We need an automatic noodle cooker for chains that run their own noodle shops and keep their own fitters. At lunch the cook can't watch six portions at once. So: six baskets, each with its own time. Press a key and the basket goes into the boiling water, then comes up by itself to drain. Each carries up to 1 kg wet, needs at least 80 mm of water and moves up or down within 4 seconds. Count on 150 bowls a day per basket. A basket must not drop if the power fails, and one coming down must not press on a hand with more than 100 N.

It runs on 380 V three-phase with neutral, 9 kW, with half heat for quiet hours. Hold at least 35 litres of water and boil it from cold within 40 minutes. Foam has to clear itself during service, and the cook empties and brushes out the bath every night without tools. Water comes in at G1/2 and 4 bar, waste leaves at the rear at G1. Make it IP24. It stands in a run of 850 mm high benches, in a gap 700 wide and 900 deep, with nothing above 1.4 m. Keep it under 100 kg empty. The chain pays for every repair, so a fitter must be able to change one lift's motor or switch on site with hand tools, and one dead motor must not stop the other five baskets.

We'll build about 200 a year. We're a normal catering-equipment shop: presses, saws, lathes, mills, laser, folding, rolling, wire bending, welding and polishing. Outside we can get castings, mouldings, spinnings, gears, cut rubber, circuit boards, heaters and switchgear.

# The design

## What six independent portions ask for

Each basket needs its own drive, since no two start together. The moving parts of one lift come to an estimated 1.6 kg. With 1 kg of noodles the drive lifts 2.6 × 9.81 = 25.5 N, plus about 15 N of seal and guide friction: about 40 N.

At 150 bowls a day and 3 s each way, a motor runs 15 minutes a day, or about 90 hours a year. Whether a small brushed motor lasts at that has to be tested; it is a wearing part and must be easy to reach.

## Where the lifts stand

| Choice | Taken | Alternative | Why the alternative loses |
|---|---|---|---|
| Bath | one tank, 424 × 540 inside | six wells | six drains, levels and heat controls to maintain |
| Basket layout | two rows of three, posts in a narrow bay on each side | three across and two deep, posts behind | front baskets reach 162 + 175 = 337 mm instead of 162, doubling the moment, and their arms pass the rear baskets |
| Drive | worm gearmotor, pinion and rack | self-locking screw of 3 mm lead | 63 mm/s needs 1,260 rpm, a thrust bearing and a greased nut in a damp bay |
| | | toothed belt | a second pulley and a tensioner per lift, and still a worm to hold the load |

The tank, its lagging and a frame of 25 × 2 square tube take 489 mm of width. A 58 mm bay on each side brings the machine to 612 mm over its screw heads.

## Stroke and water level

A standpipe sets the water 173 mm above the tank floor: 424 × 540 × 173 = 39.6 litres. A stroke of 185 mm puts the basket 97 mm deep and raises its bottom about 65 mm above the covers.

Heating 39.6 kg by 80 K at 9 kW takes 39.6 × 4.19 × 80 / 9 = 1,475 s, or 25 minutes before losses. Glass wool, 20 mm thick, lines the tank's sides and floor.

## One lift, made six times

- **Force:** the gearmotor gives 1 N m at 60 rpm. On a 10 mm pitch radius that is 100 N at peak. It is rated at 90 N against the 40 N needed.
- **Speed:** 60 rpm × π × 20 = 63 mm/s, so the stroke takes 2.9 s.
- **Holding:** the worm locks itself, so no brake is fitted.
- **Guiding:** arm, basket and noodles, about 1.5 kg at 162 mm, give 2.4 N m. Two acetal guides 371 mm apart take this with 6.5 N each. The post is 20 mm square cold-drawn tube in bores of 20.3. A roller backs it opposite the pinion.
- **Ends of travel:** a cam on the post trips a sealed switch at each end and meets a rubber buffer 3 mm later. Slots move each switch 1.5 mm either way, which shifts the trip point 1.5 / tan 30° = 2.6 mm.
- **Carrier:** a hairpin of 5 mm rod holds the basket's ring. With 1.3 kg at 150 mm from the cross bar, each leg sees 0.96 N m / 12.3 mm³ = 78 MPa. The legs rise on the ring's outside, 80 mm apart, and slope to the post at 36°. Even on the lower buffer this leaves a finger 27 mm at the tank's side edge and 34 mm at the bay top's, where 25 mm is needed; legs 42 mm apart at 47° would pass at 7 and 21 mm already at the end of the stroke, 3 mm higher. The basket's handle comes within 9 mm of the tank's side edge and its grip within 4 mm, but the basket lies loose in the ring and presses a finger there with no more than its own 13 N. The wide hairpin loads the cross bar as much as the legs: 36 N at 27 mm from the cheek give 79 MPa. The covers lie 25 mm below the ring at its lowest.

Everything sits on one folded channel held by four screws, so a module runs on the bench first. The left modules are the right ones turned half round.

Going down, the motor is limited to 0.47 A, about 47 N. With the 25.5 N of weight, the carrier presses with about 72 N, less friction. It turns back when the current passes 0.35 A or its key is pressed.

## Keeping water out of the bays

The deck's upstands reach up inside the bay tops. A silicone wiper with a 19.7 mm bore closes on each post, clamped only at its rim so that the lip can bend. The rack stays below it. A drip shield roofs each gearbox.

## Heat in two halves

Six 1.5 kW elements at 220 V form two star-connected stages of 4.5 kW. The line current is 9,000 / (1.73 × 380) = 13.7 A, behind a C20 breaker with leakage trip. Each stage has its own switch, thermostat and manual-reset limiter, which breaks the heater current itself. A level relay cuts both stages when the water is low. Plates over the elements release the steam 18 mm off each basket's centre, so the noodles tumble.

## Emptying and brushing out

Foam runs over the standpipe, which pulls out by hand so that a brush can follow. The covers and jet plates lift out. The drain valve hangs in the door opening. Its open lever is gripped about 245 mm below the tank, so a 100 N push puts 24.5 N m into a 1.5 mm floor. A 4 mm plate welded round the socket spreads this towards the tank's corner; the stress left in the floor at the plate's rim isn't shown, and must be worked out before release.

## Materials and processes at 200 a year

Two hundred sets don't carry press tools, so sheet is laser-cut and folded. Only caps (1,200 a year) and grip halves (2,400) are moulded.

| Pieces | Material | Process | What it asks of the shape |
|---|---|---|---|
| Skins, deck, covers | 304, 1.2 mm | laser, fold | open corners between flanges |
| Tank | 304, 1.5 mm | laser, fold, TIG | folded body, flat ends |
| Channels, bay floors, terminal tray | 304, 2 mm | laser, fold | rivet or clinch nuts for thread |
| Frame, posts | 304 tube | saw, drill | straight cuts |
| Arms, rings, handles | 304 rod and wire | bend or roll, weld | round sections |
| Racks; pinions | 303; phosphor bronze | gear-cut | unlike metals in mesh |
| Guides, deck plates, cams; rollers | acetal | milled; turned | block and bar shapes |
| Wipers, timer seals | silicone | die-cut | flat |
| Caps; grips | ABS; PP | moulded | draft |

Bought: gearmotors, switches, elements, probes, switchgear, 24 V supply, valve, tap, legs, mesh bowls and hoses.

## Leads and hoses

Motors and switches are fixed, so no lift lead moves; only the door's earth lead flexes in daily use. Each bay's leads run forward to a timer board serving three lifts. Running at about 0.5 A each, six motors draw 3 A of the supply's 6.25 A; all six at their 1 A limit, with the two boards, would take the whole of it. Heater cores stay in the electrical box or above the terminal tray. Drain and overflow join in a pipe falling 2° to the rear.

## Building and repairing it

Weld the frame; hang the electrical box; lower on the welded tank and deck with its heaters; wire from the front; bolt in the six tested modules; fit columns, side panels and bay tops; then wipers, carriers and baskets.

For a motor or switch, the side panel drops 10.5 mm out of the bay top's skirt and comes away. The guard behind the motors leaves 18 mm, enough to withdraw the 15 mm shaft.

## Check against the brief

| Target | Verdict |
|---|---|
| Six separate times, 1 kg each | met: 90 N rated against 40 N |
| 80 mm of water; 4 s | water missed: 97 mm in a full bath, but less than 80 after 16 minutes of full boil unless the cook tops it up from the tap; 2.9 s, met |
| 150 bowls a day | motor and wiper life to be tested |
| No drop without power | worm self-locking; to be tested hot and worn |
| 100 N on a hand | 72 N by calculation; to be tested |
| 380 V, 9 kW, half heat | met: two stages of 4.5 kW |
| 35 litres; 40 minutes | 39.6 litres, met; 25 minutes before losses, to be tested |
| Foam, nightly cleaning | foam missed: it clears only while the bath is full to the rim, and nothing keeps it there; standpipe and lift-out parts need no tools, to be tested |
| G1/2 in at 4 bar, G1 out at the rear | threads met: G1/2 on the tap's shank, G1 on the waste socket, 35 mm behind the rear panel; the tap's rating for 4 bar is to be asked of its maker |
| IP24 | to be tested |
| 700 × 900 × 1,400 mm | met: 612 × 800 × 1,270 at the upper stop |
| 850 mm benches | met: bay tops at 850 |
| 100 kg empty | estimated at 80 to 90 kg; to be weighed |
| Motor or switch changed on site | met with hand tools, once the machine is drained and drawn out of the run |
| One dead motor | met: the other five run on |

Trade-offs:

- The rings of the two rear lifts pass 12 mm from the tank's rear edge, so a finger can be pinched there until the lift reverses. It needs 25 mm. Baskets 172 mm apart instead of 175 would leave (540 − 2 × 172 − 146) / 2 = 25 mm at both ends of the tank; what this shifts in the bays has to be worked out.
- If the ring's far edge lands on a hard object at 72 N, with 13 N resting on the ring, each leg sees (72 × 223 − 13 × 150) / 2 / 12.3, or about 570 MPa, and will bend. So will the cross bar: about 250 N at 27 mm from the cheek give 550 MPa. This stays open: thicker rod for arm and bar, or a lower current limit going down, has to be worked out, with the finger gaps kept at 25 mm.
- A failed timer board stops three lifts.
- Changing a guide means removing that side's three carriers, its bay top and the module.
- On half heat, one row boils harder than the other.
- There is no stop button; the wall isolator cuts everything. One is needed on the front, for heat and lifts; how it frees a hand under a basket has to be worked out, as the worm holds when the current goes.
- Nothing refills the bath by itself. At full boil 9 kW evaporates 9 / 2,257 = 0.004 kg/s, so the 17 mm of water to spare, 3.9 litres, lasts 16 minutes at most, as the noodles take water too. A metered feed from the G1/2 supply, open from the first boil until the heat is switched off, must bring in more than steam and noodles take, so that the bath stays at the rim. Its flow has to be found by test, for full and for half heat, as cold water weakens the boil: 0.004 kg/s alone takes 0.004 × 4.19 × 80 = 1.3 kW.

The model that follows still has its baskets 175 mm apart, no stop button, no metered feed and carriers that bend on a hard object. I won't release it until the stress at the drain plate's rim is worked out and all four are mended: the first two guard the cook's hands, the third keeps the baskets under water through lunch, and the fourth spares the chain a repair.

design.py (build123d, millimetres) builds the pieces and their assembly, and ends with product, the parts list, where each made piece names the folder of its shop programs. Its other words: bodies: what moves as one, the first standing still; joins: how the copies of a body hold; joints: a tree, each at 0 in the pose drawn; stops: copies that meet at the end of a range; couples: gears, screws, belts and cables; followers: pushed along until they touch; cables: drawn only; order: each copy with the way it comes from, and how far; show: about six seconds of the product at work; yearly: how many are made in a year; spec: the ratings, loads, sizes and flows of such a product; drives: what moves each axis; tools: tool points with their payload. Part 1 of 4:

FILE: design.py
"""Six-basket automatic-lift noodle cooker, 9 kW. x to the right, y from the front face to the rear, z up from the floor."""

import math
from itertools import pairwise

from build123d import *


# Sheet and tube
SKIN = 1.2
TANK_WALL = 1.5
STRONG = 2
TUBE, TUBE_WALL, TUBE_CORNER = 25, 2, 3
M4_CLEAR, M4_SINK, M4_CLINCH, STUD_HOLE, SOCKET_HOLE = 4.5, 9.2, 5.4, 5.8, 13
RIVET_HOLE, RIVET_HEAD, RIVET_LENGTH, RIVET_THREAD = 6, 7, 8.5, 6  # M4 rivet nuts, as set; they give the thin walls 1.5 d of thread
SEAM = 0.5
CORNER = 2 * SKIN + 0.2  # a flange stops this far short of its neighbour's outer face

# Cabinet
WIDTH, DEPTH, HEIGHT = 610, 790, 970
CABINET_DEPTH = 700
BOTTOM, DECK_Z, BAY_Z = 190, 835, 850
FRAME_HALF = 244.5
FACE_HALF = FRAME_HALF - SEAM
SIDE_X = 302.5  # inner face of the side panels
RETURN = 12

# Frame
FRAME_X = FRAME_HALF - TUBE / 2
FRAME_INNER = FRAME_HALF - TUBE
FRAME_BOTTOM, FRAME_TOP = BOTTOM + STRONG, DECK_Z - SKIN
FRAME_BACK = CABINET_DEPTH - SKIN
FRONT_Y, REAR_Y = SKIN + TUBE / 2, FRAME_BACK - TUBE / 2
RAIL_START, RAIL_END = SKIN + TUBE, FRAME_BACK - TUBE
SILL_START = RAIL_START + 6  # clear of the door's heel
SILL_Y = SILL_START + TUBE / 2
LOW_RAIL_Z, MID_RAIL_Z, TOP_RAIL_Z = FRAME_BOTTOM + TUBE / 2, 508, FRAME_TOP - TUBE / 2
PAN_Z = FRAME_BOTTOM + TUBE
REAR_RAIL_SCREWS = (-170, 0, 170)
REAR_PANEL_SCREWS = (240, 515, 790)
REAR_PANEL_TOP = 808
FLOOR_SCREW_X, FLOOR_SCREWS = 288, (100, 600)
DECK_STUDS = (90, 610)
LEG_X, LEG_YS, LEG_D, LEG_PLATE = 190, (105, 605), 38, 5

# Front
LEDGE_PROUD, LEDGE_LIP = 10, 18
CONTROL_BOTTOM, CONTROL_TOP, PANEL_GAP = 548, 645, 2
APRON_SCREW_Z, APRON_SCREWS = 795, (-15, 90)
APRON_STUD_Z, CONTROL_HOOK, CONTROL_FOOT, CONTROL_SCREWS = 675, 10, 36, [(-150, 27), (150, 27)]
CONTROL_Z, CONTROLLER_X, ROCKER_X = 602, 79, 165
CONTROLLER_CUT, ROCKER_CUT = (71, 29), (22, 30)  # the usual panel cut-outs of these units
TRAY_Z, TRAY_FRONT, TRAY_BACK, TRAY_LIP = CONTROL_BOTTOM + SKIN, 14, 120, 12
FRAME_SCREWS = (245, 458)
DOOR_HALF, DOOR_TOP, DOOR_DEPTH, LINER = 210, 440, 24, 0.8
PULL_AT, PULL_CUT = (121, 385), (108, 28)
PIVOT_X, PIVOT_Y, PIVOT_D, WASHER, BRACKET, DOOR_PLAY = -198, 13, 6, 1.6, 3, 1
PIVOT_ZS = (BOTTOM - WASHER - BRACKET, DOOR_TOP + WASHER + DOOR_PLAY)
PIVOT_SCREWS = (26, 40)
DOOR_SWING = 94
CATCH_X, CATCH_PITCH = 150, 30
GUARD_FRONT, GUARD_BACK, GUARD_DEPTH = 36, RAIL_END - 2, 14

# Columns and timers
COLUMN_X = (FRAME_HALF + SIDE_X) / 2
BAY_SKIRT, COLUMN_SCREW_X = 836.5, 256
COLUMN_SCREWS, COLUMN_TOP, COLUMN_ROOF = (330, 595), 846, 26
UPSTAND_X, BAY_LAP = FACE_HALF + 2 * SKIN + 0.4, SKIN + 0.3
TIMER_PITCH = 48
DISPLAY_ZS = [813 - k * TIMER_PITCH for k in range(3)]
DISPLAY, DISPLAY_CUT = (39.6, 14.6), (40.8, 15.8)
KEY_X, KEY_DROP, KEY_D, KEY_HOLE = 11, 20, 5, 6.2
SEAL, SEAL_SIZE, SEAL_DROP, SEAL_GRIP = 1, (46, 38), 7.5, 0.4
SOUND_HOLE, SOUND_Z, VENT_D, VENT = 3, DISPLAY_ZS[0] - KEY_DROP, 7, 0.3  # the beeper's outlet, closed to splashes by a fine mesh
OVERLAY_BOTTOM, OVERLAY_TOP, OVERLAY_WIDTH, OVERLAY = 645, 832, 53, 0.5
BOARD_WIDTH, BOARD_BOTTOM, BOARD_TOP, BOARD, BOARD_STANDOFF = 50, 608, 832, 1.6, 10
BOARD_HOLES = [(x, z) for z in (614, 684, 780) for x in (-20.5, 20.5)]
LIFT_PLUG_ZS, SUPPLY_PLUG_Z, SUPPLY_PITCH = (634, 657, 680), 615, 3.96

# Places of the posts
POST_X, POST_PITCH = 274.5, 175
POST_YS = [230 + k * POST_PITCH for k in range(3)]

# Tank: 424 x 540 x 262 holds 60 litres
TANK_HALF, TANK_FRONT, TANK_BACK, TANK_FLOOR, TANK_RADIUS = 212, 125, 665, 573, 6
TANK_UNDER, TANK_FACE = TANK_FLOOR - TANK_WALL, TANK_FRONT - TANK_WALL
COVER_Z, COVER_HALF, COVER_HOLE, COLLAR = 768, 98.5, 140, 8  # a ring on its lower buffer leaves a finger 25 above the covers
COVER_SLOT, COVER_SLOT_PITCH = (16, 3), 9
COVER_HALF_LENGTH = TANK_BACK - 3 - POST_YS[1]
LEDGE = 12
FRONT_LEDGE = LEDGE + 2 * POST_YS[1] - TANK_FRONT - TANK_BACK  # so wide that the gap between the ledges is centred on the baskets
JET_Z, JET_HALF, JET_LENGTH = 625, 93, 420
ELEMENT_Z, ELEMENT_D, ELEMENT_SPAN, ELEMENT_LENGTH = 594, 8, 32, 455
ELEMENT_XS = [side * x for side in (-1, 1) for x in (48, 112, 176)]
SHEATH_XS = [x + e * ELEMENT_SPAN / 2 for x in ELEMENT_XS for e in (-1, 1)]
REST_YS, REST_NOTCH, REST_HORN, JET_PLAY = (POST_YS[1] - 130, POST_YS[1] + 130), ELEMENT_D + 0.4, (5, 18), 0.8
PROBE_Z, PROBE_X, BULB_X, ELECTRODE_X = 632, 64, 112, 160
BULB_D, BULB_LENGTH, BULB_Y, CAPILLARY, CLIP_XS = 6, 120, 320, 1.5, (64, 128, 160)
BULB_Z = ELEMENT_Z + (ELEMENT_D + BULB_D) / 2
CLIP, CLIP_WIDTH, CLIP_BEND, CLIP_FLANK, CLIP_WAIST, CLIP_FLARE, CLIP_GRIP = 0.5, 12, 1, 30, 2.8, 2, 0.2  # its flanks press CLIP_GRIP into the sheath
BUSH_D, GASKET, TERMINAL_Y = 12, 1.5, 95
TANK_BUSHES = [(x, ELEMENT_Z) for x in SHEATH_XS] + [(x, PROBE_Z) for x in (-PROBE_X, PROBE_X, -BULB_X, BULB_X, ELECTRODE_X)]
LAGGING = 20

# Plumbing: G1 drain and G1/2 inlet to ISO 228
G1, G1_PITCH, G_HALF, G_HALF_PITCH = 33.25, 2.309, 20.96, 1.814
DRAIN_X, DRAIN_Y, SOCKET_LENGTH, SOCKET_THREAD, SOCKET_NECK, EXTENSION = 160, 165, 52, 15, 28.8, 100
DRAIN_PLATE = (88, 76, 4)
VALVE_MOUTH, VALVE_TAIL = 39, -71
VALVE_Z = TANK_FLOOR - SOCKET_LENGTH + SOCKET_THREAD - EXTENSION - VALVE_MOUTH
WASTE_D, BRANCH_D, PIPE_WALL = 32, 25, 1.5
WASTE_Z, WASTE_FALL, WASTE_START, WASTE_END, SADDLE_YS = 262, 2, 70, 520, (330, 590)  # its axis passes under the valve at WASTE_Z; its ends count from there
WEIR_Z, OVERFLOW_X, OVERFLOW_Y, BRANCH_ENDS = 746, 182, 637, (10, 75)
SPIGOT_LENGTH, SPIGOT_BODY, SPIGOT_NECK, SPIGOT_SEAT = 70, 28, 32, 20
SEAL_CORD, SEAL_GROOVE, GROOVE_TOP = 2.5, (29, 3.15), 6  # for an O-ring 25 x 2.5
HOSE_WALL, HOSE_GRIP, ELBOW_RADIUS = 4, 32, 45
RISER_Y, SHELF_DROP, SPLASH_RETURN = 772, 18, 8
TAP_X, TAP_Y, TAP_PLUG_Z, TAP_TOP, TAP_REACH = -124, 724, 18, 1132, 108
TAP_HOLE, TAP_PLATE, TAP_GASKET, TAP_GASKET_FREE = 22, (120, 64, 3), 1.2, 1.5
TAP_Z, CLAMP_SQUEEZE = BAY_Z + TAP_GASKET, 0.15

# Lifts: u points outward from the post's axis, v along the bay
POST, POST_WALL, POST_CORNER, POST_BOTTOM, POST_TOP = 20, 1.5, 2, 400, 1223  # cold-drawn precision tube, within 0.1 across the flats and with no bead inside
STROKE, OVERRUN = 185, 3  # lowered, a basket lies 97 deep in the water
GUIDE_PLAY, LEAD_IN = 0.3, 1
DECK_PLATE, PLATE_SCREW_V = (32, 52, 6), 18
CAP_BOTTOM, CAP_D, CAP_HEIGHT, CAP_WALL, CAP_DISC_D, CAP_DISC = 1201, 40, 66, 2.2, 36, 1
PLUG_BOTTOM, PLUG_D, PLUG_FLANGE_D, PLUG_FLANGE, PLUG_SCREW_Z = 1128, 16.5, 19, 2, 1145
CAP_SEAT, CAP_DRAFT, CORE_DRAFT, RIB_DRAFT = POST_TOP + PLUG_FLANGE - CAP_BOTTOM, 0.5, 1.1, 0.6
CHEEK_BOTTOM, CHEEK_TOP, CHEEK_WIDTH, CHEEK, CHEEK_SCREW_Z = 1079, 1161, 20.4, 3, 1137
CHEEK_V = (POST + GUIDE_PLAY) / 2
LOWER_GUIDE_Z, GUIDE_SCREW_V = 470, 28
# Inside the bay
WEB_U, WEB_HALF, BRIM_HALF, BRIM_SCREW_V = -14, 54, 78, 67
CHANNEL_BOTTOM, CHANNEL_TOP = 385, 832
GUIDE_HALF, GUIDE_HEIGHT, DOWEL_V, DOWEL_D, DOWEL_LENGTH, DOWEL_DEPTH = 36, 16, -18, 3, 8, 6.5
WIPER, WIPER_GAP, LIP_ROOM = 1, 0.85, 25
UPPER_GUIDE_Z = BAY_Z - SKIN - GUIDE_HEIGHT / 2
MODULE, TEETH, PRESSURE_ANGLE, BACKLASH = 1, 20, 20, 0.1
RACK, RACK_TOP, RACK_GAPS = 10, 722, range(-4, 64)
PINION_Z, PINION_V = 432, POST / 2 + RACK - MODULE + MODULE * TEETH / 2
PINION_WIDTH, HUB_D, HUB_LENGTH, SHAFT_D, SHAFT_FLAT, SHAFT_LENGTH = 11, 16, 7.5, 8, 3, 15
SET_SCREW_U = -(PINION_WIDTH + HUB_LENGTH) / 2
MOTOR_HOLES = [(v, z) for z in (13, -29) for v in (-14, 14)]  # the 28 x 42 pattern of a 5840 gearbox
MOTOR_END = 95
ROLLER_D, ROLLER_WIDTH, AXLE_D, AXLE_LENGTH, AXLE_FLANGE = 22, 24, 10, 24.5, 3  # the axles' flanges lie beside the cam's path
ROLLER_V = -(POST + ROLLER_D) / 2
CAM_Z, CAM_LENGTH, CAM_HEIGHT, CAM_END, CAM_RAMP, CAM_SCREWS, CAM_FLOOR = 705, 40, 12, 6, 30, (-6, 6), 7.5
CAM_SCREW_ZS, RACK_SCREWS, HEAD_HOLE = [CAM_Z + z for z in CAM_SCREWS], (POST_BOTTOM + 8, 675), 8.5
BUFFER_D, BUFFER_V = 15, -18.5
BUFFER_REACH = CAM_LENGTH / 2 + OVERRUN + math.sqrt((BUFFER_D / 2) ** 2 - (BUFFER_V + POST / 2 + CAM_END) ** 2)
AXLES = [(ROLLER_V, PINION_Z), (BUFFER_V, CAM_Z + BUFFER_REACH), (BUFFER_V, CAM_Z - STROKE - BUFFER_REACH)]
SWITCH_V, SWITCH_WIDTH, SWITCH_SETTING, SWITCH_PLATE = -36, 10.3, 1.5, (18, 30, 3)  # slots set each switch this far either way
SWITCH_HOLES = [(-5.15, -11.1), (5.15, 11.1)]  # V-size microswitch, DIN 41635 form A: two holes in opposite corners, 22.2 along and 10.3 across
LEVER_PIVOT, LEVER_LENGTH, LEVER_ROLLER, LEVER_FREE, LEVER_TRIP, LEVER_HOME = (9.5, -12), 25, 4.8, 16.5, 8.5, 4
CHANNEL_WINDOW, WINDOW_Z = (36, 120), 615
SPACER_FLATS, SPACER_STUD, SPACER_THREAD, SPACER_NECK = 8, 10, 12, (3.1, 1.6)

# Side panel screws: on the lower guides, and on spacers from the channels' webs and brims and from the rear upright
GUIDE_DOTS = [(y + v, LOWER_GUIDE_Z) for y in POST_YS for v in (-GUIDE_SCREW_V, GUIDE_SCREW_V)]
WEB_DOTS = [(POST_YS[0] - GUIDE_SCREW_V, 770), (POST_YS[2] + GUIDE_SCREW_V, 617)]
BRIM_DOTS = [(POST_YS[0] - BRIM_SCREW_V, 647), (POST_YS[0] + BRIM_SCREW_V, 770)]
REAR_DOT = (REAR_Y, 617)
SIDE_SCREWS = [*GUIDE_DOTS, *WEB_DOTS, *BRIM_DOTS, REAR_DOT]

# Carriers and baskets
BASKET_X = 112  # baskets and cover holes share one centre line
BASKET_U = BASKET_X - POST_X
ROD, ROD_BEND, ARM_HALF, ARM_SLOPE, ARM_TOP = 5, 7.5, 40, 36, 1115  # lowered, the arm leaves a finger 27 at the tank's side edge and 34 at the bay top's
BAR_U = (CHEEK_WIDTH + ROD) / 2
RING_RADIUS, RING_Z, RIM_RADIUS, RIM_WIRE = 70.5, 983.5, 69.5, 5
RIM_Z = RING_Z + math.sqrt(((ROD + RIM_WIRE) / 2) ** 2 - (RING_RADIUS - RIM_RADIUS) ** 2)
BOWL_RADIUS, BOWL_DEPTH, BOWL_FULLNESS = RIM_RADIUS - RIM_WIRE / 2, 155, 2.4
MESH_WIRE, MESH_RINGS, MESH_RIBS = 1.1, 40, 64
HANDLE_WIRE, HANDLE_HALF, HANDLE_R, HANDLE_BEND, HANDLE_RISE = 3.5, 13, 89, 8, 228
HOOK_RADIUS, HOOK_ANGLE, HOOK_DROP = 11, 140, 6
LAP_ANGLE, LAP_BEND = 14, 5.5  # each end of the handle follows the rim for 18 and is welded along it
GRIP_BOTTOM, GRIP_LENGTH, GRIP_HALF, GRIP_DEPTH, GRIP_WALL = 33, 174, 12.5, 7, 2.5
GRIP_PINS, GRIP_DIMPLE = (30, 140), (3.5, 0.5)
BAND_Z, BAND_WIDTH, BAND, BAND_RADIUS = 148, 12, 0.6, 5

# Electrical box
BOX_X, BOX_HALF, BOX_FLANGE, BOX_FRONT, BOX_BACK, BOX_BOTTOM, BOX_TOP = -52, 116, 16, 50, TRAY_BACK, 230, TRAY_Z
BOX_SCREWS = [(BOX_X + x, y) for x in (-98, 98) for y in (64, 104)]
BOX_FOOT_SCREWS, BOX_FOOT_SLOT = [(BOX_X + e * 98, BOX_BOTTOM + 14) for e in (-1, 1)], (5, 8)
BOX_BRACKET_HALF, BOX_BRACKET_FOOT, BOX_BRACKET_TOP = 110, 20, BOX_BOTTOM + 24
LID_SCREWS = [(BOX_X + e * (BOX_HALF + BOX_FLANGE / 2 + 1), z) for e in (-1, 1) for z in (270, 510)]
DIN_ZS, DIN_LENGTH, DIN_HALF, DIN_NOSE = (445, 300), 224, 43, 45
DIN_SCREWS = [(BOX_X + x, z) for z in DIN_ZS for x in (-102, 102)]
DIN_Y, GAP_Z = BOX_BACK - SKIN, sum(DIN_ZS) / 2
GLAND_X, GLAND_ZS, GLAND_D, MAINS_CABLE = -115, (GAP_Z, 245), 25, 15
LOOM_XS, LOOM_Y, LOOM_GLAND_D, LOOM_BORE = (0, -100), 78, 32, 22  # heater cores, control leads
SUPPLY_X, RELAY_X, CONTACTOR_XS = -108, -36, (2, 40)
BREAKER_X, FUSE_X, NEUTRAL_X, LIMITER_XS, MODULE_WIDTH, RESET_D = -126, -80.5, -58, (-20, 28), 18, 8
EARTH_BOX, EARTH_PAN, EARTH_TANK, EARTH_DOOR, EARTH_TRAY = (-152, GAP_Z), (-190, 170), (-190, PROBE_Z), (-192, 330), (-200, 62)

AXES = {"x": (1, 0, 0), "y": (0, 1, 0), "z": (0, 0, 1)}
SIDES = (-1, 1)
UP, DOWN, FRONT, BACK, OUT, IN = (0, 0, 1), (0, 0, -1), (0, -1, 0), (0, 1, 0), (1, 0, 0), (-1, 0, 0)


# Features. A sketch square to an axis takes the other two coordinates in the order x, y, z.


def across(axis, at):
    return {"x": Plane.YZ.offset(at), "y": Plane.XZ.offset(-at), "z": Plane.XY.offset(at)}[axis]


def pad(axis, start, end, size, places=((0, 0),), radius=0, mode=Mode.ADD):
    """Extrudes a circle of diameter size, or a rectangle (width, height) with corners of radius, at each place."""
    with BuildSketch(across(axis, start)) as sketch, Locations(*places):
        if not isinstance(size, tuple):
            Circle(size / 2)
        elif radius == min(size) / 2:
            SlotOverall(max(size), min(size), rotation=90 * (size[1] > size[0]))
        elif radius:
            RectangleRounded(*size, radius)
        else:
            Rectangle(*size)
    extrude(sketch.sketch, end - start, dir=AXES[axis], mode=mode)


def cut(axis, start, end, size, places=((0, 0),), radius=0):
    pad(axis, start, end, size, places, radius, Mode.SUBTRACT)


def prism(axis, start, end, outline, radius=0, mode=Mode.ADD):
    with BuildSketch(across(axis, start)) as sketch:
        Polygon(*outline, align=None)
        if radius:
            fillet(sketch.vertices(), radius)
    extrude(sketch.sketch, end - start, dir=AXES[axis], mode=mode)


def block(x0, x1, y0, y1, z0, z1, mode=Mode.ADD):
    pad("z", z0, z1, (x1 - x0, y1 - y0), [((x0 + x1) / 2, (y0 + y1) / 2)], mode=mode)


def hexagon(axis, start, end, flats, place=(0, 0), mode=Mode.ADD):
    with BuildSketch(across(axis, start)) as sketch, Locations(place):
        RegularPolygon(flats / 2, 6, major_radius=False)
    extrude(sketch.sketch, end - start, dir=AXES[axis], mode=mode)


def rivet_holes(way, *places):
    """Countersunk holes for rivet nuts, in a wall whose face looks along way."""
    with Locations(*[Plane(at, z_dir=way) for at in places]):
        CounterSinkHole(RIVET_HOLE / 2, RIVET_HEAD / 2, 2 * STRONG, 90)


def turned(profile, mode=Mode.ADD):
    """Revolves a profile of (radius, z) about the z axis."""
    with BuildSketch(Plane.XZ) as sketch:
        Polygon(*profile, align=None)
    revolve(sketch.sketch, Axis.Z, mode=mode)


def fold(axis, start, end, corners, t=SKIN, radius=None):
    """Extrudes a folded sheet. The corners lie on one face and the metal to their left; the inside radius is t unless given."""
    points = [Vector(*c) for c in corners]
    ways = [(b - a).normalized() for a, b in pairwise(points)]
    lefts = [Vector(-w.Y, w.X) for w in ways]
    other = [p + (a + b) * (t / (1 + a.dot(b))) for p, a, b in zip(points, [lefts[0], *lefts], [*lefts, lefts[-1]])]
    with BuildSketch(across(axis, start)) as sketch:
        Polygon(*points, *other[::-1], align=None)
        for k, (a, b) in enumerate(pairwise(ways), 1):
            outer, inner = (points[k], other[k]) if a.cross(b).Z > 0 else (other[k], points[k])
            fillet(sketch.vertices().sort_by_distance(inner)[0], radius or t)
            fillet(sketch.vertices().sort_by_distance(outer)[0], (radius or t) + t)
    extrude(sketch.sketch, end - start, dir=AXES[axis])


def bent(d, start, heading, toward, moves, wall=0):
    """Sweeps a rod or tube along the bender's moves: ("FEED", mm), ("TURN", degrees), ("BEND", degrees, radius)."""
    at, way, side, edges = Vector(start), Vector(heading), Vector(toward), []
    for move, *sizes in moves:
        if move == "FEED":
            edges.append(Edge.make_line(at, at + way * sizes[0]))
        elif move == "TURN":
            side = side.rotate(Axis((0, 0, 0), way), sizes[0])
        else:
            angle, radius = sizes
            centre, about = at + side * radius, Axis((0, 0, 0), way.cross(side))
            edges.append(Edge.make_three_point_arc(*(centre - side.rotate(about, angle * f) * radius for f in (0, 0.5, 1))))
            way, side = way.rotate(about, angle), side.rotate(about, angle)
        at = edges[-1] @ 1
    with BuildSketch(Plane(start, z_dir=heading)) as sketch:
        Circle(d / 2)
        if wall:
            Circle(d / 2 - wall, mode=Mode.SUBTRACT)
    sweep(sketch.sketch, Wire(edges))


def cos(degrees):
    return math.cos(math.radians(degrees))


def sin(degrees):
    return math.sin(math.radians(degrees))


def tan(degrees):
    return math.tan(math.radians(degrees))


def row(first, last, pitch):
    """As many places at this pitch as fit between first and last, centred."""
    count = int((last - first) / pitch)
    return [(first + last) / 2 + (k - count / 2) * pitch for k in range(count + 1)]


def mirrored(piece):
    with BuildPart() as part:
        add(piece)
        mirror(about=Plane.YZ, mode=Mode.REPLACE)
    return part.part


# Frame. A tube's holes are (face, place along the tube, "nut" for a rivet nut in that wall, or "stud" for a hole with room for the socket opposite).

FRONT_UPRIGHT_HOLES = [("-y", z, "nut") for z in FRAME_SCREWS] + [("-y", APRON_STUD_Z, "stud")]
CHANNEL_SCREW_YS = [y + e * BRIM_SCREW_V for y in POST_YS for e in SIDES]
TUBES = {
    "left upright": ("z", FRAME_BOTTOM, FRAME_TOP, FRONT_UPRIGHT_HOLES + [("-x", z, "nut") for z in COLUMN_SCREWS] + [("+x", z0 + z, "nut") for z0 in PIVOT_ZS for z in PIVOT_SCREWS]),
    "right upright": ("z", FRAME_BOTTOM, FRAME_TOP, FRONT_UPRIGHT_HOLES + [("+x", z, "nut") for z in COLUMN_SCREWS]),
    "rear upright": ("z", FRAME_BOTTOM, FRAME_TOP, [("+y", z, "nut") for z in REAR_PANEL_SCREWS] + [(face, REAR_DOT[1], "nut") for face in ("-x", "+x")]),
    "base rail": ("y", RAIL_START, RAIL_END, []),
    "lift rail": ("y", RAIL_START, RAIL_END, [("+x", y, "nut") for y in CHANNEL_SCREW_YS]),
    "left top rail": ("y", RAIL_START, RAIL_END, [("-x", y, "nut") for y in CHANNEL_SCREW_YS] + [("+z", y, "stud") for y in DECK_STUDS]),
    "right top rail": ("y", RAIL_START, RAIL_END, [("+x", y, "nut") for y in CHANNEL_SCREW_YS] + [("+z", y, "stud") for y in DECK_STUDS]),
    "apron rail": ("x", -FRAME_INNER, FRAME_INNER, [("-y", x, "nut") for x in APRON_SCREWS]),
    "sill rail": ("x", -FRAME_INNER, FRAME_INNER, [("+z", CATCH_X + e * CATCH_PITCH / 2, "nut") for e in SIDES]),
    "rear rail": ("x", -FRAME_INNER, FRAME_INNER, [("+y", x, "nut") for x in REAR_RAIL_SCREWS]),
}


def frame_tube(name):
    along, start, end, holes = TUBES[name]
    with BuildPart() as part:
        pad(along, start, end, (TUBE, TUBE), radius=TUBE_CORNER)
        cut(along, start, end, (TUBE - 2 * TUBE_WALL,) * 2, radius=TUBE_CORNER - TUBE_WALL)
        for (sign, axis), at, kind in holes:
            out = TUBE if sign == "+" else -TUBE
            place = tuple(at * (a == along) for a in "xyz" if a != axis)
            if kind == "nut":
                face = Vector(AXES[axis]) * (out / 2)
                rivet_holes(face, face + Vector(AXES[along]) * at)
            else:
                cut(axis, 0, out, STUD_HOLE, [place])
                cut(axis, 0, -out, SOCKET_HOLE, [place])
    return part.part


def make_left_upright():
    return frame_tube("left upright")


def make_right_upright():
    return frame_tube("right upright")


def make_rear_upright():
    return frame_tube("rear upright")


def make_base_rail():
    return frame_tube("base rail")


def make_lift_rail():
    return frame_tube("lift rail")


def make_left_top_rail():
    return frame_tube("left top rail")


def make_right_top_rail():
    return frame_tube("right top rail")


def make_apron_rail():
    return frame_tube("apron rail")


def make_sill_rail():
    return frame_tube("sill rail")


def make_rear_rail():
    return frame_tube("rear rail")


def make_leg_plate():
    """A corner gusset about the leg's axis, under a base rail and a cross rail."""
    out, front = FRAME_HALF - LEG_X - 5, SILL_START + 5 - LEG_YS[0]
    with BuildPart() as part:
        prism("z", 0, LEG_PLATE, [(out, front), (out, 45), (0, 45), (-45, 0), (-45, front)], radius=4)
        cut("z", 0, LEG_PLATE, 13)
    return part.part


def make_rear_leg_plate():
    out, back = FRAME_HALF - LEG_X - 5, FRAME_BACK - 5 - LEG_YS[1]
    with BuildPart() as part:
        prism("z", 0, LEG_PLATE, [(out, back), (-45, back), (-45, 0), (0, -45), (out, -45)], radius=4)
        cut("z", 0, LEG_PLATE, 13)
    return part.part


def make_base_pan():
    half, notch = FRAME_HALF - 8, FRAME_INNER - 2
    with BuildPart() as part:
        block(-half, half, SILL_START + 3, RAIL_END - 2, 0, SKIN)
        block(-notch, notch, SILL_START + 3, FRAME_BACK - 8, 0, SKIN)
        cut("z", 0, SKIN, RIVET_HEAD + 1.5, [(CATCH_X + e * CATCH_PITCH / 2, SILL_Y) for e in SIDES])
    return part.part


BAY_FLOOR_NUTS = {FRONT: [(COLUMN_SCREW_X, SKIN, FRAME_SCREWS[0])], BACK: [(COLUMN_SCREW_X, FRAME_BACK, FRAME_SCREWS[0])], DOWN: [(FLOOR_SCREW_X, y, BOTTOM) for y in FLOOR_SCREWS]}


def make_bay_floor():
    """The floor of the right bay; its end tabs take the screws of the column and of the side panel."""
    tab, inset = FRAME_SCREWS[0] + 15, 2 * STRONG + SEAM
    with BuildPart() as part:
        fold("y", RAIL_START + 2, RAIL_END - 2, [(FRAME_HALF, BOTTOM + 20), (FRAME_HALF, BOTTOM), (SIDE_X, BOTTOM), (SIDE_X, BOTTOM + 20)], STRONG)
        fold("x", FRAME_HALF + inset, SIDE_X - inset, [(SKIN, tab), (SKIN, BOTTOM), (FRAME_BACK, BOTTOM), (FRAME_BACK, tab)], STRONG)
        for way, places in BAY_FLOOR_NUTS.items():
            rivet_holes(way, *places)
    return part.part


def make_bay_guard():
    """Keeps hands and stores in the cupboard away from the lifts. It stands so far inboard that a gearmotor can be drawn off its channel and taken out below it."""
    half = (GUARD_BACK - GUARD_FRONT) / 2
    with BuildPart() as part:
        fold("z", PAN_Z + SKIN, TRAY_Z, [(0, half), (-GUARD_DEPTH, half), (-GUARD_DEPTH, -half), (0, -half)], LINER)
    return part.part


def make_terminal_tray():
    """The floor under the heater terminals, which shuts them off from the cupboard. The electrical box hangs from it; its slots let air in and drips out beside the box."""
    with BuildPart() as part:
        fold("x", -FRAME_INNER, FRAME_INNER, [(TRAY_FRONT, TRAY_LIP), (TRAY_FRONT, 0), (TRAY_BACK, 0), (TRAY_BACK, TRAY_LIP)], STRONG)
        cut("z", 0, STRONG, M4_CLINCH, CONTROL_SCREWS)
        cut("z", 0, STRONG, M4_CLEAR, BOX_SCREWS)
        cut("z", 0, STRONG, LOOM_GLAND_D + 0.5, [(x, LOOM_Y) for x in LOOM_XS])
        cut("z", 0, STRONG, (3, 30), [(x, 60) for x in row(110, 190, 10)], 1.5)
    return part.part


# Panels


def front_panel(bottom, top, lower_return, upper_return, hook=0):
    """A face between the columns, with returns that pass between the uprights; the upper one may turn up again as a hook."""
    half = FRAME_INNER - 3
    corners = [(upper_return, top + hook)] * bool(hook) + [(upper_return, top)] * bool(upper_return) + [(0, top), (0, bottom)] + [(lower_return, bottom)] * bool(lower_return)
    fold("x", -half, half, corners)
    for side in SIDES:
        pad("y", 0, SKIN, (FACE_HALF - half, top - bottom), [(side * (FACE_HALF + half) / 2, (top + bottom) / 2)])
        for edge, depth in ((bottom, lower_return), (top, upper_return)):
            if depth:
                cut("y", 0, SKIN, (SKIN, 2 * (CORNER + SEAM)), [(side * (half + SKIN / 2), edge)])  # bend relief


def make_apron():
    with BuildPart() as part:
        front_panel(CONTROL_TOP + PANEL_GAP, DECK_Z - LEDGE_LIP - SEAM, RETURN, 0)
        cut("y", 0, SKIN, M4_CLEAR, [(x, APRON_SCREW_Z) for x in APRON_SCREWS])
    return part.part


def make_control_panel():
    """Its top hooks up behind the apron and turns back what water enters the seam. With the door frame off and two screws out of its foot, it drops and comes forward, and bares the heater terminals."""
    with BuildPart() as part:
        front_panel(CONTROL_BOTTOM, CONTROL_TOP, CONTROL_FOOT, RETURN + 0.2, CONTROL_HOOK)
        cut("y", 0, SKIN, CONTROLLER_CUT, [(side * CONTROLLER_X, CONTROL_Z) for side in SIDES])
        cut("y", 0, SKIN, ROCKER_CUT, [(side * ROCKER_X, CONTROL_Z) for side in SIDES])
        cut("z", CONTROL_BOTTOM, TRAY_Z, 5, CONTROL_SCREWS)
    return part.part


def make_door_frame():
    with BuildPart() as part:
        front_panel(BOTTOM, CONTROL_BOTTOM - PANEL_GAP, 0, RETURN)
        block(-DOOR_HALF - PANEL_GAP, DOOR_HALF + PANEL_GAP, 0, SKIN, BOTTOM, DOOR_TOP + PANEL_GAP, Mode.SUBTRACT)
        cut("y", 0, SKIN, M4_CLEAR, [(side * FRAME_X, z) for side in SIDES for z in FRAME_SCREWS])
    return part.part


def tray(half, bottom, top, face, rim, flange=0):
    """An upright tray: its face at y = face, its four sides reaching to y = rim; the left and the right one may turn outward there as flanges."""
    way = 1 if rim > face else -1
    edge = [(half + flange, rim - way * SKIN), (half, rim - way * SKIN)] if flange else [(half, rim)]
    fold("x", -half + CORNER, half - CORNER, [(rim, top), (face, top), (face, bottom), (rim, bottom)][::way])
    fold("z", bottom + CORNER, top - CORNER, [*((-x, y) for x, y in edge), (-half, face), (half, face), *edge[::-1]][::way])


def make_door():
    with BuildPart() as part:
        tray(DOOR_HALF, BOTTOM, DOOR_TOP, 0, DOOR_DEPTH)
        cut("y", 0, SKIN, PULL_CUT, [PULL_AT], 1)
        cut("z", BOTTOM, DOOR_TOP, PIVOT_D + 0.3, [(PIVOT_X, PIVOT_Y)])
    return part.part


def make_door_liner():
    """Ferritic sheet, so that the catch's magnet draws it."""
    with BuildPart() as part:
        pad("y", DOOR_DEPTH - LINER, DOOR_DEPTH, (2 * (DOOR_HALF - SKIN) - 0.2, DOOR_TOP - BOTTOM - 2 * SKIN - 0.2), [(0, (DOOR_TOP + BOTTOM) / 2)], 1.5)
    return part.part


def make_pivot_bracket():
    with BuildPart() as part:
        fold("y", SKIN + SEAM, RAIL_START - SEAM, [(-FRAME_INNER, PIVOT_SCREWS[1] + 8), (-FRAME_INNER, 0), (PIVOT_X + 10, 0)], BRACKET)
        with Locations(*[Plane((BRACKET - FRAME_INNER, FRONT_Y, z), z_dir=OUT) for z in PIVOT_SCREWS]):
            CounterSinkHole(M4_CLEAR / 2, M4_SINK / 2, BRACKET + 1, 90)
        cut("z", 0, BRACKET, PIVOT_D, [(PIVOT_X, PIVOT_Y)])
    return part.part


def make_right_column():
    """Its head reaches up inside the bay top and folds back as a roof over the timer board; the slit to the deck's upstand is sealed with silicone."""
    with BuildPart() as part:
        fold("z", BOTTOM, FRAME_TOP - SEAM, [(FRAME_HALF, RAIL_START), (FRAME_HALF, 0), (COLUMN_X, 0)])
        fold("z", BOTTOM, COLUMN_TOP - CORNER, [(COLUMN_X, 0), (SIDE_X, 0), (SIDE_X, 9)])
        fold("x", FRAME_HALF + CORNER, SIDE_X - CORNER, [(COLUMN_ROOF, COLUMN_TOP), (0, COLUMN_TOP), (0, BOTTOM)])
        cut("y", 0, SKIN, DISPLAY_CUT, [(COLUMN_X, z) for z in DISPLAY_ZS])
        cut("y", 0, SKIN, KEY_HOLE, [(COLUMN_X + e * KEY_X, z - KEY_DROP) for z in DISPLAY_ZS for e in SIDES])
        cut("y", 0, SKIN, SOUND_HOLE, [(COLUMN_X, SOUND_Z)])
        cut("y", 0, SKIN, M4_CLEAR, [(COLUMN_SCREW_X, FRAME_SCREWS[0])])
        cut("x", FRAME_HALF, FRAME_HALF + SKIN, M4_CLEAR, [(FRONT_Y, z) for z in COLUMN_SCREWS])
    return part.part


def make_left_column():
    return mirrored(make_right_column())


def make_timer_overlay():
    with BuildPart() as part:
        pad("y", -OVERLAY, 0, (OVERLAY_WIDTH, OVERLAY_TOP - OVERLAY_BOTTOM), [(0, (OVERLAY_TOP + OVERLAY_BOTTOM) / 2)], 1)
        cut("y", -OVERLAY, 0, (OVERLAY_WIDTH - 7, TIMER_PITCH - 4), [(0, z - 8) for z in DISPLAY_ZS], 1)
    return part.part


SEAL_WINDOW, SEAL_VENT = (DISPLAY[0] - SEAL_GRIP, DISPLAY[1] - SEAL_GRIP), VENT_D + 1


def make_timer_seal():
    """Stuck behind the column, it closes the gaps round one display and its keys against splashes."""
    with BuildPart() as part:
        pad("z", 0, SEAL, SEAL_SIZE, [(0, -SEAL_DROP)], 2)
        cut("z", 0, SEAL, SEAL_WINDOW)
        cut("z", 0, SEAL, KEY_D - SEAL_GRIP, [(e * KEY_X, -KEY_DROP) for e in SIDES])
        cut("z", 0, SEAL, SEAL_VENT, [(0, -KEY_DROP)])
    return part.part


def make_timer_board():
    """Its y runs up the column, and its top side faces the front."""
    with BuildPart() as part:
        pad("z", 0, BOARD, (BOARD_WIDTH, BOARD_TOP - BOARD_BOTTOM), [(0, (BOARD_TOP - BOARD_BOTTOM) / 2)])
        cut("z", 0, BOARD, 3.2, [(x, z - BOARD_BOTTOM) for x, z in BOARD_HOLES])
        cut("z", 0, BOARD, 1.7, [(e * SUPPLY_PITCH / 2, SUPPLY_PLUG_Z - BOARD_BOTTOM) for e in SIDES])  # for the pins of a JST VH header
    return part.part


def make_right_side_panel():
    out, under = SIDE_X + SKIN, BOTTOM - SKIN
    with BuildPart() as part:
        fold("y", RAIL_START + 2, CABINET_DEPTH - CORNER, [(FLOOR_SCREW_X - 8, under), (out, under), (out, BAY_Z - 3)])
        fold("z", under + CORNER, REAR_PANEL_TOP, [(out, SEAM), (out, CABINET_DEPTH), (FRAME_HALF, CABINET_DEPTH)])
        block(SIDE_X, out, SEAM, CABINET_DEPTH - CORNER, under + CORNER, BAY_Z - 3)
        cut("x", SIDE_X, out, 5.5, SIDE_SCREWS)
        cut("y", FRAME_BACK, CABINET_DEPTH, M4_CLEAR, [(COLUMN_SCREW_X, FRAME_SCREWS[0])])
        cut("z", under, BOTTOM, M4_CLEAR, [(FLOOR_SCREW_X, y) for y in FLOOR_SCREWS])
    return part.part


def make_left_side_panel():
    return mirrored(make_right_side_panel())


REAR_SCREWS = [(side * FRAME_X, z) for side in SIDES for z in REAR_PANEL_SCREWS] + [(x, LOW_RAIL_Z) for x in REAR_RAIL_SCREWS]


def make_rear_panel():
    with BuildPart() as part:
        pad("y", FRAME_BACK, CABINET_DEPTH, (2 * FACE_HALF, REAR_PANEL_TOP - BOTTOM), [(0, (REAR_PANEL_TOP + BOTTOM) / 2)], 2)
        cut("y", FRAME_BACK, CABINET_DEPTH, 5, REAR_SCREWS)
        cut("y", FRAME_BACK, CABINET_DEPTH, GLAND_D + 0.5, [(GLAND_X, GLAND_ZS[1])])
        cut("y", FRAME_BACK, CABINET_DEPTH, SOCKET_D + 3, [(DRAIN_X, waste_z(FRAME_BACK))])
        cut("y", FRAME_BACK, CABINET_DEPTH, (4, 50), [(x, z) for z in (330, 500) for x in row(-150, 150, 20)], 2)
    return part.part


def make_bay_top():
    """About the line of its posts. Its skirts lap over the deck's upstand, the column and the side panel."""
    half, end = WIDTH / 2 - POST_X, FRAME_BACK - 0.2
    with BuildPart() as part:
        fold("y", CORNER - BAY_LAP, end, [(half, BAY_SKIRT), (half, BAY_Z), (-half, BAY_Z), (-half, BAY_SKIRT)])
        fold("x", -half + CORNER, half - CORNER, [(end, BAY_Z), (-BAY_LAP, BAY_Z), (-BAY_LAP, BAY_SKIRT)])
        cut("z", BAY_Z - SKIN, BAY_Z, (LIP_ROOM, LIP_ROOM), [(0, y) for y in POST_YS], POST_CORNER + (LIP_ROOM - POST) / 2)
        cut("z", BAY_Z - SKIN, BAY_Z, BOSS_D + 0.8, [(0, y + e * PLATE_SCREW_V) for y in POST_YS for e in SIDES])
    return part.part


# Deck, tank and backsplash: one weldment


def make_deck():
    """Its upstands run the whole depth and reach up inside the bay tops, which shed water over them."""
    with BuildPart() as part:
        fold("x", -FACE_HALF, FACE_HALF, [(FRAME_BACK, DECK_Z), (-LEDGE_PROUD, DECK_Z), (-LEDGE_PROUD, DECK_Z - LEDGE_LIP), (SKIN - SEAM, DECK_Z - LEDGE_LIP)])
        fold("y", 0, FRAME_BACK, [(-UPSTAND_X, COLUMN_TOP), (-UPSTAND_X, FRAME_TOP), (UPSTAND_X, FRAME_TOP), (UPSTAND_X, COLUMN_TOP)])
        cut("z", FRAME_TOP, DECK_Z, (2 * TANK_HALF, TANK_BACK - TANK_FRONT), [(0, (TANK_FRONT + TANK_BACK) / 2)], 2)
    return part.part


def make_tank_body():
    half = TANK_HALF + TANK_WALL
    with BuildPart() as part:
        fold("y", TANK_FRONT, TANK_BACK, [(-half, FRAME_TOP), (-half, TANK_UNDER), (half, TANK_UNDER), (half, FRAME_TOP)], TANK_WALL, TANK_RADIUS)
        cut("z", TANK_UNDER, TANK_FLOOR, SOCKET_NECK + 0.3, [(DRAIN_X, DRAIN_Y)])
        cut("z", TANK_UNDER, TANK_FLOOR, SPIGOT_NECK + 0.3, [(OVERFLOW_X, OVERFLOW_Y)])
    return part.part


def make_tank_back():
    with BuildPart() as part:
        block(-TANK_HALF - TANK_WALL, TANK_HALF + TANK_WALL, 0, TANK_WALL, TANK_UNDER, FRAME_TOP)
        fillet(part.edges().filter_by(Axis.Y).group_by(Axis.Z)[0], TANK_RADIUS + TANK_WALL)
    return part.part


def make_tank_front():
    with BuildPart() as part:
        add(make_tank_back())
        cut("y", 0, TANK_WALL, BUSH_D + 0.4, TANK_BUSHES)
    return part.part


def ledge(width):
    with BuildPart() as part:
        fold("x", 2 - TANK_HALF, TANK_HALF - 2, [(width, 0), (0, 0), (0, -RETURN)])
    return part.part


def make_cover_ledge():
    return ledge(LEDGE)


def make_front_ledge():
    return ledge(FRONT_LEDGE)


def make_centre_rail():
    half, length = BASKET_X - COVER_HALF - 1.5, TANK_BACK - TANK_FRONT - 8
    with BuildPart() as part:
        fold("y", -length / 2, length / 2, [(half, 0), (half, 9), (-half, 9), (-half, 0)])
    return part.part


def make_right_cover():
    """About its middle hole, top face at z = 0. Both ends are alike, so that it fits either side and either way round; what boils over runs back through the slots."""
    end, skirt = COVER_HALF_LENGTH, TANK_BACK - LEDGE - 2 - POST_YS[1]
    with BuildPart() as part:
        fold("y", -skirt, skirt, [(COVER_HALF, -RETURN), (COVER_HALF, 0), (-COVER_HALF, 0), (-COVER_HALF, -RETURN)])
        pad("z", -SKIN, 0, (2 * (COVER_HALF - CORNER), 2 * end), radius=2)
        cut("z", -SKIN, 0, COVER_HOLE, [(0, y - POST_YS[1]) for y in POST_YS])
        cut("z", -SKIN, 0, COVER_SLOT, [(COVER_HALF - 15, y) for y in row(20 - end, end - 20, COVER_SLOT_PITCH)], COVER_SLOT[1] / 2)
    return part.part


def make_hole_collar():
    with BuildPart() as part:
        pad("z", -COLLAR, 0, COVER_HOLE + 2 * SKIN)
        cut("z", -COLLAR, 0, COVER_HOLE)
    return part.part


def make_jet_plate():
    """Gathers the steam of three elements and lets it out off the middle of each basket, so that the noodles tumble. Its notches drop over the element rests."""
    high, throat, notch = JET_Z - TANK_FLOOR, STRONG / 2 + JET_PLAY, ELEMENT_Z - TANK_FLOOR + 3
    with BuildPart() as part:
        fold("y", -JET_LENGTH / 2, JET_LENGTH / 2, [(JET_HALF, 0), (JET_HALF, high), (-JET_HALF, high), (-JET_HALF, 0)])
        cut("z", high - SKIN, high, (44, 4), [(-18, k * POST_PITCH + y) for k in (-1, 0, 1) for y in row(-20, 20, 10)], 2)
        cut("x", -JET_HALF, JET_HALF, (54, 30), [(y, 0) for y in row(-172, 172, 86)], 6)
        for y in REST_YS:
            flank = [(7, 0), (throat, 10), (throat, notch)]
            prism("x", -JET_HALF, JET_HALF, [(y - POST_YS[1] + e * dy, z) for e in SIDES for dy, z in flank[::-e]], mode=Mode.SUBTRACT)
    return part.part


def make_element_rest():
    """Stands across the tank's floor. The sheaths lie in its notches, and its horns centre the jet plates."""
    reach, top, (wide, high) = JET_HALF - SKIN - JET_PLAY, ELEMENT_Z + (REST_NOTCH - ELEMENT_D) / 2, REST_HORN
    horn = [(reach, top), (reach, top + high / 2), (reach - 2.5, top + high), (reach - wide, top + high), (reach - wide, top)]
    with BuildPart() as part:
        block(-BASKET_X - reach, BASKET_X + reach, -STRONG / 2, STRONG / 2, TANK_FLOOR, top)
        for side in SIDES:
            for e in SIDES:
                prism("y", -STRONG / 2, STRONG / 2, [(side * BASKET_X + e * x, z) for x, z in horn[::e]])
        cut("y", -STRONG, STRONG, REST_NOTCH, [(x, top) for x in SHEATH_XS])
        cut("y", -STRONG, STRONG, (56, 20), [(x, TANK_FLOOR) for x in row(-160, 160, 80)], 5)
    return part.part


def make_backsplash():
    half = WIDTH / 2 - SKIN
    with BuildPart() as part:
        fold("x", -half, half, [(DEPTH, HEIGHT - SPLASH_RETURN), (DEPTH, HEIGHT), (RISER_Y, HEIGHT), (RISER_Y, BAY_Z), (FRAME_BACK, BAY_Z), (FRAME_BACK, REAR_PANEL_TOP + 1)])
        cut("z", BAY_Z - SKIN, BAY_Z, TAP_HOLE, [(TAP_X, TAP_Y)])
        cut("y", FRAME_BACK, CABINET_DEPTH, 5, [(x, TOP_RAIL_Z) for x in REAR_RAIL_SCREWS])
    return part.part


def make_tap_plate():
    """Stiffens the shelf under the tap."""
    with BuildPart() as part:
        pad("z", -TAP_PLATE[2], 0, TAP_PLATE[:2], [(0, (CABINET_DEPTH + RISER_Y) / 2 - TAP_Y)], 4)
        cut("z", -TAP_PLATE[2], 0, TAP_HOLE)
    return part.part


def make_backsplash_end():
    low = BAY_Z - SHELF_DROP
    with BuildPart() as part:
        prism("x", 0, SKIN, [(FRAME_BACK, low), (DEPTH, low), (DEPTH, HEIGHT), (RISER_Y, HEIGHT), (RISER_Y, BAY_Z), (FRAME_BACK, BAY_Z)], radius=2)
    return part.part


def make_backsplash_back():
    with BuildPart() as part:
        block(SKIN - WIDTH / 2, WIDTH / 2 - SKIN, DEPTH - SKIN, DEPTH, BAY_Z - SHELF_DROP, HEIGHT - SPLASH_RETURN)
    return part.part


# Drain and overflow

SOCKET_D, SOCKET_BORE, SOCKET_ROOT, SOCKET_RELIEF = 36, 22, 29.6, 5

WASTE = Pos(DRAIN_X, DRAIN_Y, WASTE_Z) * Rot(-90 - WASTE_FALL, 0, 0)  # its z runs down the waste pipe, and its y points to the floor
BRANCH_AT, BRANCH_WAY = (OVERFLOW_Y - DRAIN_Y) / cos(WASTE_FALL), (0, -cos(WASTE_FALL), -sin(WASTE_FALL))
STANDPIPE_LENGTH, STANDPIPE_CHAMFER, STANDPIPE_SEAT, SPIGOT_BORE = WEIR_Z - TANK_FLOOR + SPIGOT_SEAT, 0.5, BRANCH_D + 0.4, 20


def waste_z(y):
    return WASTE_Z - (y - DRAIN_Y) * tan(WASTE_FALL)


def make_drain_socket():
    """One lies flush with the tank's floor and takes the valve; the other ends the waste pipe and takes the kitchen's drain. Its thread is G1."""
    end, root = -SOCKET_LENGTH, SOCKET_ROOT / 2
    with BuildPart() as part:
        turned([(0, end), (root, end), (G1 / 2, end + G1 / 2 - root), (G1 / 2, end + SOCKET_THREAD), (0, end + SOCKET_THREAD)])
        pad("z", end, -TANK_WALL, SOCKET_ROOT)
        pad("z", end + SOCKET_THREAD + SOCKET_RELIEF, -TANK_WALL, SOCKET_D)
        pad("z", -TANK_WALL, 0, SOCKET_NECK)
        cut("z", end, 0, SOCKET_BORE)
    return part.part


def make_drain_plate():
    """Welded round the drain socket and, along its rim, under the tank's floor. It leads the hand's force on the valve's lever into the tank's corner."""
    with BuildPart() as part:
        pad("z", -DRAIN_PLATE[2], 0, DRAIN_PLATE[:2], radius=12)
        cut("z", -DRAIN_PLATE[2], 0, SOCKET_D + 0.3)
    return part.part


def make_overflow_spigot():
    """Flush with the tank's floor: a seat with an O-ring for the standpipe above, a tail for the hose below."""
    end, seat, body, (groove, wide) = -SPIGOT_LENGTH, STANDPIPE_SEAT / 2, SOCKET_D / 2, SEAL_GROOVE
    with BuildPart() as part:
        turned([
            (SPIGOT_BORE / 2, end), (BRANCH_D / 2 - LEAD_IN, end), (BRANCH_D / 2, end + LEAD_IN), (BRANCH_D / 2, -SPIGOT_BODY), (body, -SPIGOT_BODY), (body, -TANK_WALL),
            (SPIGOT_NECK / 2, -TANK_WALL), (SPIGOT_NECK / 2, 0), (seat + LEAD_IN, 0), (seat, -LEAD_IN), (seat, -SPIGOT_SEAT), (SPIGOT_BORE / 2, -SPIGOT_SEAT),
        ])
        cut("z", -GROOVE_TOP - wide, -GROOVE_TOP, groove)
    return part.part


def pipe(d, start, end):
    with BuildPart() as part:
        pad("z", start, end, d)
        cut("z", start, end, d - 2 * PIPE_WALL)
    return part.part


def make_standpipe():
    """The scum runs over its rim. It pulls out by hand, and a bottle brush then passes straight through it and down the overflow."""
    with BuildPart() as part:
        add(pipe(BRANCH_D, 0, STANDPIPE_LENGTH))
        chamfer(part.edges().filter_by(GeomType.CIRCLE).group_by(SortBy.RADIUS)[-1], STANDPIPE_CHAMFER)
    return part.part


def make_waste_pipe():
    with BuildPart() as part:
        add(pipe(WASTE_D, WASTE_START, WASTE_END))
        with BuildSketch(Plane((0, 0, BRANCH_AT), z_dir=BRANCH_WAY)):
            Circle(BRANCH_D / 2)
        extrude(amount=WASTE_D, mode=Mode.SUBTRACT)
    return part.part


def make_drain_branch():
    return pipe(BRANCH_D, *BRANCH_ENDS)


def make_pipe_saddle():
    """The waste pipe is welded between its cheeks, lower in the rear one than in the front one."""
    top = waste_z(SADDLE_YS[0]) + 5
    with BuildPart() as part:
        block(-28, 28, -STRONG / 2, STRONG / 2, PAN_Z + SKIN, top)
        cut("y", -STRONG, STRONG, (WASTE_D, 2 * (top - waste_z(SADDLE_YS[1])) + WASTE_D + 0.2), [(0, top)], WASTE_D / 2)
    return part.part


# Electrical box: it hangs right behind the door, and a bracket holds its foot


def make_electrical_box():
    with BuildPart() as shell:
        tray(BOX_HALF, BOX_BOTTOM, BOX_TOP, BOX_BACK, BOX_FRONT, BOX_FLANGE)
    with BuildPart() as part:
        add(Pos(BOX_X, 0) * shell.part)
        cut("z", BOX_TOP - SKIN, BOX_TOP, M4_CLINCH, BOX_SCREWS)
        cut("z", BOX_TOP - SKIN, BOX_TOP, LOOM_GLAND_D + 0.5, [(x, LOOM_Y) for x in LOOM_XS])
        cut("z", BOX_BOTTOM, BOX_BOTTOM + SKIN, (3, 24), [(BOX_X + x, (BOX_FRONT + BOX_BACK) / 2) for x in row(-60, 60, 10)], 1.5)
        cut("y", DIN_Y, BOX_BACK, M4_CLINCH, DIN_SCREWS)
        cut("y", DIN_Y, BOX_BACK, BOX_FOOT_SLOT, BOX_FOOT_SCREWS, BOX_FOOT_SLOT[0] / 2)
        cut("y", DIN_Y, BOX_BACK, GLAND_D + 0.5, [(GLAND_X, GLAND_ZS[0])])
        cut("y", BOX_FRONT, BOX_FRONT + SKIN, M4_CLINCH, LID_SCREWS)
    return part.part


def make_box_bracket():
    """Welded on the base pan, in one jig with the terminal tray. It backs the box against a finger on the buttons and a driver on the terminals."""
    foot = PAN_Z + SKIN
    with BuildPart() as part:
        fold("x", BOX_X - BOX_BRACKET_HALF, BOX_X + BOX_BRACKET_HALF, [(BOX_BACK, BOX_BRACKET_TOP), (BOX_BACK, foot), (BOX_BACK + BOX_BRACKET_FOOT, foot)], STRONG)
        cut("y", BOX_BACK, BOX_BACK + STRONG, M4_CLINCH, BOX_FOOT_SCREWS)
    return part.part


def make_box_lid():
    """The breaker, the fuse and the limiters' reset buttons stand out through it, in reach once the door is open."""
    face, left, right = BOX_FRONT - SKIN, BREAKER_X - 2 * MODULE_WIDTH, FUSE_X + MODULE_WIDTH / 2
    with BuildPart() as part:
        pad("y", face, BOX_FRONT, (2 * (BOX_HALF + BOX_FLANGE), BOX_TOP - BOX_BOTTOM - 2 * SEAM), [(BOX_X, (BOX_TOP + BOX_BOTTOM) / 2)], 3)
        cut("y", face, BOX_FRONT, 5, LID_SCREWS)
        cut("y", face, BOX_FRONT, (right - left + 1, DIN_NOSE + 1), [((left + right) / 2, DIN_ZS[1])])
        cut("y", face, BOX_FRONT, RESET_D + 2, [(x, DIN_ZS[1]) for x in LIMITER_XS])
        cut("y", face, BOX_FRONT, (3, 24), [(BOX_X + x, BOX_TOP - 30) for x in row(-60, 60, 10)], 1.5)
    return part.part


# Lift. Pieces stand about the post's axis, x being u and y being v.

# Each switch stands so that its roller, on the cam's ramp, trips it at the end of the stroke.
TRIP_HEIGHT = -SWITCH_V - POST / 2 - LEVER_PIVOT[0] - LEVER_LENGTH * sin(LEVER_TRIP) - LEVER_ROLLER / 2 / cos(CAM_RAMP)
SWITCH_SHIFT = CAM_LENGTH / 2 - (TRIP_HEIGHT - CAM_END) / tan(CAM_RAMP) - LEVER_PIVOT[1] - LEVER_LENGTH * cos(LEVER_TRIP)
SWITCH_ZS = (CAM_Z + SWITCH_SHIFT, CAM_Z - STROKE - SWITCH_SHIFT)
SWITCH_SCREWS = [(SWITCH_V + v, z0 + way * z) for z0, way in zip(SWITCH_ZS, (1, -1)) for v, z in SWITCH_HOLES]
GUIDE_SCREWS = [(e * GUIDE_SCREW_V, z) for z in (LOWER_GUIDE_Z, UPPER_GUIDE_Z) for e in SIDES]
GUIDE_DOWELS, DOWEL_SEAT, DOWEL_HOLE, BRIM_HOLE = [(DOWEL_V, z) for z in (LOWER_GUIDE_Z, UPPER_GUIDE_Z)], DOWEL_D - 0.1, DOWEL_D + 0.1, 4.6
BRIM_SCREWS = [(e * BRIM_SCREW_V, z) for z in (MID_RAIL_Z, TOP_RAIL_Z) for e in SIDES]
FRAME_U, PANEL_U, BACK_U = FRAME_HALF - POST_X, SIDE_X - POST_X, WEB_U - STRONG
CHANNEL_NUTS = [(WEB_U, v, z) for v, z in AXLES] + [(u, e * v, z) for u, v, dots in ((WEB_U, GUIDE_SCREW_V, WEB_DOTS), (FRAME_U + STRONG, BRIM_SCREW_V, BRIM_DOTS)) for _, z in dots for e in SIDES]
GUIDE_BORE, GUIDE_CORNER, GUIDE_THREAD = POST + GUIDE_PLAY, POST_CORNER + GUIDE_PLAY / 2, 13
NOTCH_WIDTH, NOTCH_END, UPPER_GUIDE_U = RACK + 2, POST / 2 + RACK + 2, 18


def make_lift_channel():
    brim = FRAME_U + STRONG
    with BuildPart() as part:
        fold("z", CHANNEL_BOTTOM, CHANNEL_TOP, [(brim, -BRIM_HALF), (brim, -WEB_HALF), (WEB_U, -WEB_HALF), (WEB_U, WEB_HALF), (brim, WEB_HALF), (brim, BRIM_HALF)], STRONG)
        pad("x", BACK_U, WEB_U, (2 * GUIDE_HALF + 4, 30), [(0, UPPER_GUIDE_Z + GUIDE_HEIGHT / 2 - 15.5)], 3)
        cut("x", FRAME_U, WEB_U, M4_CLEAR, GUIDE_SCREWS + [(PINION_V + v, PINION_Z + z) for v, z in MOTOR_HOLES])
        cut("x", FRAME_U, WEB_U, BRIM_HOLE, BRIM_SCREWS)
        cut("x", FRAME_U, WEB_U, DOWEL_HOLE, GUIDE_DOWELS)
        cut("x", FRAME_U, WEB_U, 14.2, [(PINION_V, PINION_Z)])  # locates the gearbox's spigot
        cut("x", FRAME_U, WEB_U, (3.2 + 2 * SWITCH_SETTING, 3.2), SWITCH_SCREWS, 1.6)
        cut("x", FRAME_U, WEB_U, CHANNEL_WINDOW, [(0, WINDOW_Z)], 8)
        rivet_holes(OUT, *CHANNEL_NUTS)
    return part.part


def make_switch_plate():
    """The nut of both screws of a limit switch, behind the channel's slots."""
    with BuildPart() as part:
        pad("x", -SWITCH_PLATE[2] / 2, SWITCH_PLATE[2] / 2, SWITCH_PLATE[:2], radius=2)
        cut("x", -SWITCH_PLATE[2], SWITCH_PLATE[2], 3, SWITCH_HOLES)
    return part.part


SPACERS = {"web": PANEL_U - WEB_U, "brim": PANEL_U - FRAME_U - STRONG, "frame": PANEL_U - FRAME_U}
